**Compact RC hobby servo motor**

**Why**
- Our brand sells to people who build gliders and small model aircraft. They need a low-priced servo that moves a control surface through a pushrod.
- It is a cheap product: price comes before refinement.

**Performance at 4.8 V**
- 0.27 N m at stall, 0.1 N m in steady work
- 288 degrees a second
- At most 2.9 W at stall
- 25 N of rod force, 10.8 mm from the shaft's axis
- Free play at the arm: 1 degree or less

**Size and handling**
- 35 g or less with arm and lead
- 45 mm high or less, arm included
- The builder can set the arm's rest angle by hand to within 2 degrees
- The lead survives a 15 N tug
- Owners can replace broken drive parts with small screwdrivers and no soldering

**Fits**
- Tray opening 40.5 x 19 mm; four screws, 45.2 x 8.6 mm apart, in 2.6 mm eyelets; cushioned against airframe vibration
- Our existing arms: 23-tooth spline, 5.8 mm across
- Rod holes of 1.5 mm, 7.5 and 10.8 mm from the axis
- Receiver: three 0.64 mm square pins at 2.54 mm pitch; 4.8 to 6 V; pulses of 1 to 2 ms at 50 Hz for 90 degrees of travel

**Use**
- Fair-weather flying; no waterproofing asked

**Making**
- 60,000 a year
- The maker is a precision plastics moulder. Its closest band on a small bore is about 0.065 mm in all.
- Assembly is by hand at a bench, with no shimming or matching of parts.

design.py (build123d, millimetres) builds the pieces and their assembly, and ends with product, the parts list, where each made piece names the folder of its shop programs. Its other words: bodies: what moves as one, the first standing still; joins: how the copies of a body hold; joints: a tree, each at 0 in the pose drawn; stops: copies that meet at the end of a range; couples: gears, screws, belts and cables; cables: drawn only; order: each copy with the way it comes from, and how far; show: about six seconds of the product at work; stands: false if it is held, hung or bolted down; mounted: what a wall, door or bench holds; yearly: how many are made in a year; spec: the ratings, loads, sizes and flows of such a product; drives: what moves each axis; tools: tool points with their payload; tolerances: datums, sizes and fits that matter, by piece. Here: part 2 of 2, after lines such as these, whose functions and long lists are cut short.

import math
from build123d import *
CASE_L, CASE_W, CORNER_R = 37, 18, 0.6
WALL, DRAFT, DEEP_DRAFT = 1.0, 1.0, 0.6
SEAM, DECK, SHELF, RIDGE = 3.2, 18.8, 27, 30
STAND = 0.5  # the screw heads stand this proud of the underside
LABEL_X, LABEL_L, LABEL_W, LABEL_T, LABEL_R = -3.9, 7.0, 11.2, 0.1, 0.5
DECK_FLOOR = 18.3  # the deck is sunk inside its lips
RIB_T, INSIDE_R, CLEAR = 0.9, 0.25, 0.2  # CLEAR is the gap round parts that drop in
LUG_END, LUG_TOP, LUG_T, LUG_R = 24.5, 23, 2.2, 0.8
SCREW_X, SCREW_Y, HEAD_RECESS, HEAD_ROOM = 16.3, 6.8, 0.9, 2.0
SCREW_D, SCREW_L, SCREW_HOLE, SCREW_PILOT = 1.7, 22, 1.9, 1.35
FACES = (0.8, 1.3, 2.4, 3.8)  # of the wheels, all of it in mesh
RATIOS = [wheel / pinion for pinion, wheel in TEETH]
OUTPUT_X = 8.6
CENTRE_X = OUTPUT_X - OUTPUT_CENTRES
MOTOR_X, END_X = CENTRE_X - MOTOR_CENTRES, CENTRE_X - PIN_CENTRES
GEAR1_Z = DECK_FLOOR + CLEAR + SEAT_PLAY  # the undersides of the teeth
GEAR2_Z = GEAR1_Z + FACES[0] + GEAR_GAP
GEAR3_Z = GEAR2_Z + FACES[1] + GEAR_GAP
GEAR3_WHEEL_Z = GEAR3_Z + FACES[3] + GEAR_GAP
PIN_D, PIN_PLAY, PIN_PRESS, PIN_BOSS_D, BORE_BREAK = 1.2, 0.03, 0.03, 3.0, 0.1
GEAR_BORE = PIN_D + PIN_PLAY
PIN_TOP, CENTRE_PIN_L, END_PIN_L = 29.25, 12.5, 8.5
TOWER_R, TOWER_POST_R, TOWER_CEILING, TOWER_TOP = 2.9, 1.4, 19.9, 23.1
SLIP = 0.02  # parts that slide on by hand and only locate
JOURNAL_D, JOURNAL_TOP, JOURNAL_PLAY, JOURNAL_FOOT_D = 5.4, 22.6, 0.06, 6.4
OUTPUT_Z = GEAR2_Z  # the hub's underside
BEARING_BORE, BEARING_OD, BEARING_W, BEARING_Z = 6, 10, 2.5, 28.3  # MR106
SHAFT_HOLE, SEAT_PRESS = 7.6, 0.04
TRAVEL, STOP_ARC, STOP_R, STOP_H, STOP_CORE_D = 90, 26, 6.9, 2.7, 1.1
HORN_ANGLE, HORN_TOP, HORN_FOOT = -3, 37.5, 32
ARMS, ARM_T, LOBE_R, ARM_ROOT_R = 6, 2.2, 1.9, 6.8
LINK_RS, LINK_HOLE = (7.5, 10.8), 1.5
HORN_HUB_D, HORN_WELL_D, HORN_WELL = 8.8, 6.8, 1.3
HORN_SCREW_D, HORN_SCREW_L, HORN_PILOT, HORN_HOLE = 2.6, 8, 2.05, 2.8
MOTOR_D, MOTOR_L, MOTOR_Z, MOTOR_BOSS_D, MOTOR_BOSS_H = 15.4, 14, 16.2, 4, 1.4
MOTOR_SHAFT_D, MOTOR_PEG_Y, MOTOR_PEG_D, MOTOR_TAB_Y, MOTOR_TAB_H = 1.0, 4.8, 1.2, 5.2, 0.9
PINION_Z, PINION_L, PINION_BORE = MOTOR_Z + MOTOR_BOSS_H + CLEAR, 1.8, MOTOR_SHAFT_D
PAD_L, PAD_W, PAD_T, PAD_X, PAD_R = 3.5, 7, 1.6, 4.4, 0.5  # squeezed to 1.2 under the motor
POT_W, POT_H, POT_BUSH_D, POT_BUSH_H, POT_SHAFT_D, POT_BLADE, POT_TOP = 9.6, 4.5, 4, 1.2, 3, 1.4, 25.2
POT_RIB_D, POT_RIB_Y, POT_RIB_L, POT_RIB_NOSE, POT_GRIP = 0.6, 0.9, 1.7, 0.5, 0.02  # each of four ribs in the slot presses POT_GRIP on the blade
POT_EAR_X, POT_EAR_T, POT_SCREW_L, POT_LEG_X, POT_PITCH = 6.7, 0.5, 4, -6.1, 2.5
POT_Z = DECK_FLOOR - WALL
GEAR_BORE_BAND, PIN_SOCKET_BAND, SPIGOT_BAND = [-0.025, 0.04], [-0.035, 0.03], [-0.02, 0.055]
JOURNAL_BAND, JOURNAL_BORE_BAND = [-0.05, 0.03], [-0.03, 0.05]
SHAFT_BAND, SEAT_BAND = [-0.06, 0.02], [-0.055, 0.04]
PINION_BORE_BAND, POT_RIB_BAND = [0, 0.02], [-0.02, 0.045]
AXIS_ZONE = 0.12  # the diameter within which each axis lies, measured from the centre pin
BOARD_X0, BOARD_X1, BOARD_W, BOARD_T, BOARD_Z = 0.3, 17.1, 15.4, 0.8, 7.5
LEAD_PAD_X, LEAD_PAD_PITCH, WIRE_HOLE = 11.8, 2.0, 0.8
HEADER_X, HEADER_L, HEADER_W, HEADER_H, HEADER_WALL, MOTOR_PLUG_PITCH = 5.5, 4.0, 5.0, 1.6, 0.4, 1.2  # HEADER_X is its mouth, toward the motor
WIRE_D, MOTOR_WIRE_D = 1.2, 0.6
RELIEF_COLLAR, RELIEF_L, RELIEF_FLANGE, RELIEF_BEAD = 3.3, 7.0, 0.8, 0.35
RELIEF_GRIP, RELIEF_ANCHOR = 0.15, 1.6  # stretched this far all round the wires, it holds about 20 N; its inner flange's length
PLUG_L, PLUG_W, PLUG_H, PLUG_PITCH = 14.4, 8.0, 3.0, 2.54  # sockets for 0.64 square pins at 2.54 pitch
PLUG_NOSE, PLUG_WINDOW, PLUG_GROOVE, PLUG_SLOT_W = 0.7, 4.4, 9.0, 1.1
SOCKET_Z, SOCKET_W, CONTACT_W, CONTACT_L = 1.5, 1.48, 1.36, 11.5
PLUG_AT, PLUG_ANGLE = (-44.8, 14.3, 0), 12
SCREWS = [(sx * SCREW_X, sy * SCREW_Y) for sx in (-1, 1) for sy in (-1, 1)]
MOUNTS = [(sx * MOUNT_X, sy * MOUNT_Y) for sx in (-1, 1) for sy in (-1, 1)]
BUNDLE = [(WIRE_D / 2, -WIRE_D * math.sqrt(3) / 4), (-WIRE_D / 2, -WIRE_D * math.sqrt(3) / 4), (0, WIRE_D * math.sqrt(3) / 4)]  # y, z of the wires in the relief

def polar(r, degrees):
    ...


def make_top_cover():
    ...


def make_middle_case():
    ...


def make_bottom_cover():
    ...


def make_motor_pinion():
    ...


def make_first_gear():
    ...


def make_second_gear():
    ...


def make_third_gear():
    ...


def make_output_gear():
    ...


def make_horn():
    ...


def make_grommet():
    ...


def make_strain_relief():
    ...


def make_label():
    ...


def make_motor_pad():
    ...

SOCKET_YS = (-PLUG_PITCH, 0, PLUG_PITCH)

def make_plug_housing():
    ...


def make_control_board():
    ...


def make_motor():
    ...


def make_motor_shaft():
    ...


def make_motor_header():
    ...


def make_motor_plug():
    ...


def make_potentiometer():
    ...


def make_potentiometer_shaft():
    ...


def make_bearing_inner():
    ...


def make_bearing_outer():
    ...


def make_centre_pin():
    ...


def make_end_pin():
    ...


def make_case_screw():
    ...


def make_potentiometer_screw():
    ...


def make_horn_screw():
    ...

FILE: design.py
def make_contact():
    lance = PLUG_WINDOW - PLUG_NOSE - CLEAR
    with BuildPart() as contact:  # a box socket with its lance, and a crimp barrel behind it
        Box(CONTACT_L / 2, CONTACT_W, CONTACT_W, align=(Align.MIN, Align.CENTER, Align.CENTER))
        Box(CONTACT_L / 2 - 0.2, 0.7, 0.7, align=(Align.MIN, Align.CENTER, Align.CENTER), mode=Mode.SUBTRACT)
        with BuildSketch(Plane.YZ.offset(CONTACT_L / 2)):
            Circle(CONTACT_W / 2 - 0.02)
        extrude(amount=CONTACT_L / 2)
        with BuildSketch(Plane.XZ):
            Polygon((1.2, CONTACT_W / 2), (1.2, CONTACT_W / 2 - 0.1), (lance, CONTACT_W / 2 - 0.1), (lance, CONTACT_W / 2 + 0.6), align=None)
        extrude(amount=PLUG_SLOT_W / 2 - 0.1, both=True)
    return contact.part


def at(x, y, z, turn=0.0):
    """A place given in the case's frame, with the servo standing on its screw heads."""
    return Location((x, y, z + STAND), (0, 0, turn))


def point(x, y, z):
    return [x, y, z + STAND]


if __name__ == "__main__":
    turn3 = -HORN_ANGLE * RATIOS[3]
    turn2 = -turn3 * RATIOS[2]
    turn1 = -turn2 * RATIOS[1]
    turn0 = -turn1 * RATIOS[0]
    plug = Location(PLUG_AT, (0, 0, PLUG_ANGLE))
    case_screw, grommet, contact, pad = make_case_screw(), make_grommet(), make_contact(), make_motor_pad()
    assembly = Compound(children=[
        at(0, 0, 0) * make_middle_case(),  # Middle case-1
        at(0, 0, 0) * make_top_cover(),  # Top cover-1
        at(0, 0, 0) * make_bottom_cover(),  # Bottom cover-1
        *[at(x, y, HEAD_RECESS) * Rot(180, 0, 0) * case_screw for x, y in SCREWS],  # Case screw
        *[at(x, y, LUG_TOP - LUG_T / 2) * grommet for x, y in MOUNTS],  # Grommet
        at(LABEL_X, 0, RIDGE - LABEL_T) * make_label(),  # Label-1
        *[at(MOTOR_X + side * PAD_X, 0, WALL) * pad for side in (-1, 1)],  # Motor pad
        at(MOTOR_X, 0, MOTOR_Z) * make_motor(),  # Motor-1
        at(MOTOR_X, 0, MOTOR_Z, turn0) * make_motor_shaft(),  # Motor shaft-1
        at(MOTOR_X, 0, PINION_Z, turn0) * make_motor_pinion(),  # Motor pinion-1
        at(CENTRE_X, 0, PIN_TOP - CENTRE_PIN_L) * make_centre_pin(),  # Centre pin-1
        at(END_X, 0, PIN_TOP - END_PIN_L) * make_end_pin(),  # End pin-1
        at(CENTRE_X, 0, GEAR1_Z, turn1) * make_first_gear(),  # First gear-1
        at(END_X, 0, GEAR2_Z, turn2) * make_second_gear(),  # Second gear-1
        at(CENTRE_X, 0, GEAR3_Z, turn3) * make_third_gear(),  # Third gear-1
        at(OUTPUT_X, 0, OUTPUT_Z, HORN_ANGLE) * make_output_gear(),  # Output gear-1
        at(OUTPUT_X, 0, BEARING_Z) * make_bearing_inner(),  # Bearing inner ring-1
        at(OUTPUT_X, 0, BEARING_Z) * make_bearing_outer(),  # Bearing outer ring-1
        at(OUTPUT_X, 0, HORN_FOOT, HORN_ANGLE) * make_horn(),  # Horn-1
        at(OUTPUT_X, 0, HORN_TOP - HORN_WELL, -25) * make_horn_screw(),  # Horn screw-1
        at(OUTPUT_X, 0, POT_Z) * make_potentiometer(),  # Potentiometer-1
        at(OUTPUT_X, 0, POT_Z, HORN_ANGLE) * make_potentiometer_shaft(),  # Potentiometer shaft-1
        at(OUTPUT_X + POT_EAR_X, 0, POT_Z - POT_H) * Rot(180, 0, 0) * make_potentiometer_screw(),  # Potentiometer screw-1
        at(0, 0, BOARD_Z) * make_control_board(),  # Control board-1
        at(HEADER_X, 0, BOARD_Z) * make_motor_header(),  # Motor header-1
        at(HEADER_X, 0, BOARD_Z - HEADER_WALL) * make_motor_plug(),  # Motor plug-1
        at(CASE_L / 2, 0, SEAM) * make_strain_relief(),  # Strain relief-1
        plug * make_plug_housing(),  # Plug housing-1
        *[plug * Pos(PLUG_NOSE, y, SOCKET_Z) * contact for y in SOCKET_YS],  # Contact
    ])


def lead_wire(k, finish):
    """One core of the lead, from its pad to its contact. k is 1 for plus, 0 for ground and -1 for the signal."""
    bunch_y, bunch_z = BUNDLE[1 - k]
    ribbon_z = SEAM - 0.3 - k * (WIRE_D + 0.05)
    plug_way = [*polar(1, PLUG_ANGLE + 180), 0]

    def in_plug(x):
        return list((Location(PLUG_AT, (0, 0, PLUG_ANGLE)) * Pos(x, k * PLUG_PITCH, SOCKET_Z)).position)

    way = [(point(LEAD_PAD_X, bunch_y / (WIRE_D / 2) * LEAD_PAD_PITCH, BOARD_Z), [0, 0, -1]),
           (point(CASE_L / 2 - WALL - RELIEF_ANCHOR, bunch_y, SEAM + bunch_z), [1, 0, 0]),
           (point(CASE_L / 2 + RELIEF_L, bunch_y, SEAM + bunch_z), [1, 0, 0]),
           (point(28, -0.1 + bunch_y / 2, ribbon_z), [1, 0.1, 0]),  # the loop, where the ribbon stands on edge
           (point(31.6, 3.9, ribbon_z), [0, 1, 0]),
           (point(29, 7.7, ribbon_z), [-1, 0.4, 0]),
           (point(14, 11.8, ribbon_z), [-1, 0.1, 0]),
           (point(-12, 12.8 + k * (WIRE_D + 0.03), 0.5), [-1, 0.18, 0]),  # flat behind the case
           (point(-23, 16.3 + k * (WIRE_D + 0.1), 0.7), [-1, 0.33, 0]),
           (in_plug(PLUG_L), plug_way),
           (in_plug(PLUG_NOSE + CONTACT_L), plug_way)]
    return {"d": WIRE_D, "finish": finish, "through": [["case", p, d] for p, d in way]}


def motor_wire(side, finish):
    tab_z = MOTOR_Z - MOTOR_L - MOTOR_TAB_H + MOTOR_WIRE_D / 2
    way = [(point(MOTOR_X + 0.7, side * MOTOR_TAB_Y, tab_z), [1, 0, 0]),
           (point(HEADER_X - 8, side * MOTOR_TAB_Y, tab_z), [1, 0, 0]),
           (point(HEADER_X, side * MOTOR_PLUG_PITCH / 2, BOARD_Z - (HEADER_H + HEADER_WALL) / 2), [1, 0, 0])]
    return {"d": MOTOR_WIRE_D, "finish": finish, "through": [["case", p, d] for p, d in way]}


def hinge(name, moves, x, z, **more):
    return {"name": name, "type": "hinge", "on": "case", "moves": moves, "at": point(x, 0, z), "axis": [0, 0, 1], **more}


def fit(x, z, d, band, y=0, **more):
    """The band of a bore, journal or rib of diameter d, given by a point on its axis."""
    return {"at": [x, y, z], "d": d, "size": band, **more}


BLACK, RED, NATURAL = "#2b2726 plastic", "#d2341e plastic", "#ece6d2 plastic"
Z_UP, Z_DOWN = [0, 0, 1], [0, 0, -1]
MOTOR = "brushed DC motor 15.4 x 14, 4.8 V, 11200 rpm, 1.7 mN m and 0.6 A at stall, knurled 1 mm shaft, varistor ring on the commutator"
POTENTIOMETER = "sealed servo potentiometer 5k linear, 270 deg, 3 mm shaft with two flats"
BEARING = "ball bearing MR106, 6 x 10 x 2.5"
ROD_AT = point(OUTPUT_X + polar(LINK_RS[1], HORN_ANGLE)[0], polar(LINK_RS[1], HORN_ANGLE)[1], HORN_TOP - ARM_T / 2)
SEAM_AT = [0, (CASE_W - WALL) / 2, DECK]
DECK_MIDDLE, BEARING_MIDDLE = DECK_FLOOR - WALL / 2, BEARING_Z + BEARING_W / 2
POT_RIBS = [(sx * (POT_BLADE + POT_RIB_D - 2 * POT_GRIP) / 2, sy * POT_RIB_Y) for sx in (-1, 1) for sy in (-1, 1)]
STALL_TORQUE, MOTOR_TORQUE = 0.27, 1.7  # N m at the horn, mN m at the motor

product = {
    "name": "Compact RC servo",
    "yearly": 60000,
    "pieces": {
        "Top cover": {"folder": "top_cover", "material": "PA6-GF30", "finish": BLACK},
        "Middle case": {"folder": "middle_case", "material": "PA6-GF30", "finish": BLACK},
        "Bottom cover": {"folder": "bottom_cover", "material": "PA6-GF30", "finish": BLACK},
        "Motor pinion": {"folder": "motor_pinion", "material": "brass C360", "finish": "brass"},
        "First gear": {"folder": "first_gear", "material": "acetal (POM)", "finish": "white plastic"},
        "Second gear": {"folder": "second_gear", "material": "acetal (POM)", "finish": "white plastic"},
        "Third gear": {"folder": "third_gear", "material": "PA6-GF30", "finish": NATURAL},
        "Output gear": {"folder": "output_gear", "material": "PA6-GF30", "finish": NATURAL},
        "Horn": {"folder": "horn", "material": "PA6", "finish": "#26282e plastic"},
        "Grommet": {"folder": "grommet", "material": "rubber NBR", "finish": "black rubber"},
        "Strain relief": {"folder": "strain_relief", "material": "rubber NBR", "finish": "black rubber"},
        "Motor pad": {"folder": "motor_pad", "material": "foam", "finish": "black rubber"},
        "Label": {"folder": "label", "material": "PET", "finish": "#1f3552 plastic"},
        "Plug housing": {"folder": "plug_housing", "material": "PA6", "finish": BLACK},
        "Control board": {"folder": "control_board", "material": "FR4", "finish": "green plastic"},
        "Motor": {"bought": MOTOR, "material": "steel", "finish": "zinc steel", "grams": 9.7},
        "Motor shaft": {"bought": MOTOR, "material": "steel", "finish": "steel", "grams": 0.1},
        "Motor header": {"bought": "low board header, 2-way, 1.2 pitch, 1.6 high when mated, 2 A", "material": "PBT-GF30", "finish": "black plastic", "grams": 0.04},
        "Motor plug": {"bought": "crimp plug for the low board header, 2-way, 1.2 pitch, 28 AWG, pressed in square to the board", "material": "PBT-GF30", "finish": "white plastic", "grams": 0.04},
        "Potentiometer": {"bought": POTENTIOMETER, "material": "PBT-GF30", "finish": "black plastic", "grams": 1.1},
        "Potentiometer shaft": {"bought": POTENTIOMETER, "material": "brass", "finish": "brass", "grams": 0.6},
        "Bearing inner ring": {"bought": BEARING, "material": "bearing steel 100Cr6", "finish": "steel", "grams": 0.2},
        "Bearing outer ring": {"bought": BEARING, "material": "bearing steel 100Cr6", "finish": "steel", "grams": 0.4},
        "Centre pin": {"bought": f"hardened ground shaft {PIN_D} x {CENTRE_PIN_L}", "material": "bearing steel 100Cr6", "finish": "steel", "grams": 0.11},
        "End pin": {"bought": f"hardened ground shaft {PIN_D} x {END_PIN_L}", "material": "bearing steel 100Cr6", "finish": "steel", "grams": 0.07},
        "Case screw": {"bought": f"TAPPING {SCREW_D}x{SCREW_L}", "finish": "blackened steel"},
        "Potentiometer screw": {"bought": f"TAPPING {SCREW_D}x{POT_SCREW_L}", "finish": "zinc steel"},
        "Horn screw": {"bought": f"truss head tapping screw {HORN_SCREW_D} x {HORN_SCREW_L}, cross recess", "material": "steel", "finish": "blackened steel", "grams": 0.6,
                       "threads": [{"male": True, "d": HORN_SCREW_D, "pitch": -0.9, "from": [0, 0, 0], "to": [0, 0, -HORN_SCREW_L]}]},
        "Contact": {"bought": "crimp socket contact for 0.64 square pins, 2.54 pitch, 3 A", "material": "phosphor bronze", "finish": "chrome", "grams": 0.07},
    },
    # The plug hangs on its lead and is counted with the case; the rotor's windings are counted with the motor
    "bodies": {
        "case": ["Middle case-1"],
        "output shaft": ["Output gear-1", "Horn-1", "Horn screw-1", "Bearing inner ring-1", "Potentiometer shaft-1"],
        "third gear": ["Third gear-1"],
        "second gear": ["Second gear-1"],
        "first gear": ["First gear-1"],
        "rotor": ["Motor shaft-1", "Motor pinion-1"],
    },
    "joins": [
        ["Motor pinion-1", "Motor shaft-1", "press"],
        ["Motor-1", "Middle case-1", "press"],
        ["Centre pin-1", "Middle case-1", "press"],
        ["End pin-1", "Middle case-1", "press"],
        ["Bearing outer ring-1", "Top cover-1", "press"],
        ["Control board-1", "Potentiometer-1", "solder"],
        ["Motor header-1", "Control board-1", "solder"],
        ["Motor plug-1", "Motor header-1", "snap"],
        ["Label-1", "Top cover-1", "glue"],
        *[[f"Motor pad-{n}", "Bottom cover-1", "glue"] for n in (1, 2)],
        *[[f"Grommet-{n}", "Top cover-1", "snap"] for n in (1, 2, 3, 4)],
        *[[f"Contact-{n}", "Plug housing-1", "snap"] for n in (1, 2, 3)],
    ],
    "joints": [
        hinge("output", "output shaft", OUTPUT_X, BEARING_Z, range=[-TRAVEL - HORN_ANGLE, TRAVEL - HORN_ANGLE]),
        hinge("third", "third gear", CENTRE_X, GEAR3_WHEEL_Z),
        hinge("second", "second gear", END_X, GEAR3_WHEEL_Z),
        hinge("first", "first gear", CENTRE_X, GEAR2_Z),
        hinge("motor", "rotor", MOTOR_X, MOTOR_Z),
    ],
    "stops": [{"joint": "output", "at": side * TRAVEL - HORN_ANGLE, "between": ["Output gear-1", "Top cover-1"]} for side in (-1, 1)],
    "couples": [
        {"follows": "third", "drive": "output", "ratio": -RATIOS[3], "between": ["Third gear-1", "Output gear-1"]},
        {"follows": "second", "drive": "third", "ratio": -RATIOS[2], "between": ["Second gear-1", "Third gear-1"]},
        {"follows": "first", "drive": "second", "ratio": -RATIOS[1], "between": ["First gear-1", "Second gear-1"]},
        {"follows": "motor", "drive": "first", "ratio": -RATIOS[0], "between": ["Motor pinion-1", "First gear-1"]},
    ],
    # Four greased stages of 91% each: 1.7 mN m x 233 x 0.68 = 0.27 N m at stall; 11200 rpm / 233 = 288 degrees a second
    "drives": [{"joint": "output", "by": ["Motor-1", "Motor shaft-1"], "rated": 0.1, "peak": STALL_TORQUE, "speed": 288, "brake": False}],
    "tools": [{"on": "Horn-1", "at": ROD_AT, "payload_kg": 0.9}],
    # Supply: 4.8 to 6 V from the receiver, 0.6 A at stall, over the red and the middle core of the lead (26 AWG) to J1 and the fuse F1 (2 A, at most 0.05 ohm).
    # Logic: 3.3 V, 5 mA, from the regulator U2 for the controller U1 and the potentiometer.
    # Command: pulses at 50 Hz over the third core to J1 and U1; 1 to 2 ms give 45 degrees to each side; without them R8 holds the line low and the motor is off.
    # Motor: from the H-bridge Q1 to Q4 (4 A each) at J2, over a plug and two wires of 28 AWG; U1 holds its mean voltage to 4.8 V on any supply, and to 40% of that while the horn stays stuck.
    # Potentiometer: its three legs are soldered into the board at RV1, and U1 reads its wiper.
    "cables": [lead_wire(1, RED), lead_wire(0, BLACK), lead_wire(-1, BLACK), motor_wire(1, RED), motor_wire(-1, BLACK)],
    "order": [
        {"put": ["Middle case-1"]},
        {"put": ["Centre pin-1", "End pin-1"], "from": Z_UP, "travel": 15},
        {"group": "motor", "steps": [{"put": ["Motor-1", "Motor shaft-1"]}, {"put": ["Motor pinion-1"], "from": Z_UP, "travel": 5}]},
        {"put": ["@motor"], "from": Z_DOWN, "travel": 22},
        {"put": ["Potentiometer-1", "Potentiometer shaft-1"], "from": Z_DOWN, "travel": 25},
        {"put": ["Potentiometer screw-1"], "from": Z_DOWN, "travel": 18},
        {"group": "board", "steps": [{"put": ["Control board-1"]}, {"put": ["Motor header-1"], "from": Z_DOWN, "travel": 5}]},
        {"put": ["@board"], "from": Z_DOWN, "travel": 10},
        {"put": ["Motor plug-1"], "from": Z_DOWN, "travel": 10},
        # The relief is spread and threaded onto the lead before that is soldered to the board
        {"put": ["Strain relief-1"], "from": Z_DOWN, "travel": 8},
        {"put": ["First gear-1"], "from": Z_UP, "travel": 12},
        {"put": ["Second gear-1"], "from": Z_UP, "travel": 12},
        {"put": ["Output gear-1"], "from": Z_UP, "travel": 12},
        {"put": ["Third gear-1"], "from": Z_UP, "travel": 16},
        # The bearing is pressed to its shoulder by the outer ring; its inner ring then slips over the shaft.
        {"group": "top", "steps": [{"put": ["Top cover-1"]}, {"put": ["Bearing inner ring-1", "Bearing outer ring-1"], "from": Z_DOWN, "travel": 20}]},
        # Teeth, pins and journal get silicone grease before the cover goes on; it is no piece here
        {"put": ["@top"], "from": Z_UP, "travel": 25},
        {"group": "bottom", "steps": [{"put": ["Bottom cover-1"]}, {"put": ["Motor pad-1", "Motor pad-2"], "from": Z_UP, "travel": 8}]},
        {"put": ["@bottom"], "from": Z_DOWN, "travel": 10},
        {"put": [f"Case screw-{n}" for n in (1, 2, 3, 4)], "from": Z_DOWN, "travel": 25},
        {"put": ["Grommet-1", "Grommet-2"], "from": [-1, 0, 0], "travel": 8},
        {"put": ["Grommet-3", "Grommet-4"], "from": [1, 0, 0], "travel": 8},
        {"put": ["Label-1"], "from": Z_UP, "travel": 8},
        {"put": ["Horn-1"], "from": Z_UP, "travel": 8},
        {"put": ["Horn screw-1"], "from": Z_UP, "travel": 12},
        {"group": "plug", "steps": [{"put": ["Plug housing-1"]}, {"put": [f"Contact-{n}" for n in (1, 2, 3)], "from": [*polar(1, PLUG_ANGLE), 0], "travel": 16}]},
        {"put": ["@plug"], "from": Z_UP, "travel": 10},
    ],
    "show": [{"move": {"output": angle - HORN_ANGLE}, "seconds": seconds} for angle, seconds in ((45, 0.7), (-45, 0.9), (0, 0.6), (85, 1.0), (-85, 1.8), (HORN_ANGLE, 1.0))],
    # Both case pieces are gauged from their seam, the centre pin's socket and the output's axis.
    "tolerances": {
        "Middle case": {"datums": [SEAM_AT, [CENTRE_X, 0, DECK_MIDDLE], [OUTPUT_X + (JOURNAL_D - JOURNAL_PLAY) / 2, 0, GEAR3_Z]],
                        "features": [fit(CENTRE_X, DECK_MIDDLE, PIN_D + SLIP, PIN_SOCKET_BAND),
                                     fit(END_X, TOWER_TOP - WALL, PIN_D + SLIP, PIN_SOCKET_BAND, position=AXIS_ZONE),
                                     fit(OUTPUT_X, GEAR3_Z, JOURNAL_D - JOURNAL_PLAY, JOURNAL_BAND, position=AXIS_ZONE),
                                     fit(MOTOR_X, MOTOR_Z + MOTOR_BOSS_H / 2, MOTOR_BOSS_D + SLIP, SPIGOT_BAND, position=AXIS_ZONE),
                                     fit(OUTPUT_X, DECK_MIDDLE, POT_BUSH_D + SLIP, SPIGOT_BAND)]},
        "Top cover": {"datums": [SEAM_AT, [CENTRE_X, 0, RIDGE - WALL], [OUTPUT_X, 0, BEARING_MIDDLE]],
                      "features": [fit(CENTRE_X, RIDGE - WALL, PIN_D + SLIP, PIN_SOCKET_BAND),
                                   fit(END_X, RIDGE - WALL, PIN_D + SLIP, PIN_SOCKET_BAND, position=AXIS_ZONE),
                                   fit(OUTPUT_X, BEARING_MIDDLE, BEARING_OD - SEAT_PRESS, SEAT_BAND, position=AXIS_ZONE)]},
        "Motor pinion": {"features": [fit(0, PINION_L / 2, PINION_BORE, PINION_BORE_BAND)]},
        "First gear": {"features": [fit(0, FACES[1], GEAR_BORE, GEAR_BORE_BAND)]},
        "Second gear": {"features": [fit(0, GEAR3_WHEEL_Z - GEAR2_Z, GEAR_BORE, GEAR_BORE_BAND)]},
        "Third gear": {"features": [fit(0, FACES[3], GEAR_BORE, GEAR_BORE_BAND)]},
        "Output gear": {"features": [fit(0, WALL, JOURNAL_D, JOURNAL_BORE_BAND),
                                     fit(0, BEARING_MIDDLE - OUTPUT_Z, BEARING_BORE - SLIP, SHAFT_BAND),
                                     *[fit(x, POT_TOP - OUTPUT_Z, POT_RIB_D, POT_RIB_BAND, y) for x, y in POT_RIBS]]},
    },
    # In use four screws hold it to the model's tray through the grommets.
    "stands": False,
    "mounted": [f"Grommet-{n}" for n in (1, 2, 3, 4)],
    # 31 g is an estimate for the servo with its full lead, of which only a short loop is drawn
    "spec": {"grams": 31, "volts": 4.8, "watts": 2.9,
             "mates": [["Horn-1", f"PCD {2 * LINK_RS[1]}"]],
             "work": [{"drive": "motor", "by": "motor", "out": "output", "travel": 2 * TRAVEL, "newtons": 1000 * STALL_TORQUE, "rated": MOTOR_TORQUE}],
             "loads": [{"joint": "output", "newton_metres": STALL_TORQUE},
                       {"on": "Horn-1", "newtons": 25, "way": [*polar(1, HORN_ANGLE + 90), 0], "at": ROD_AT}]},
}
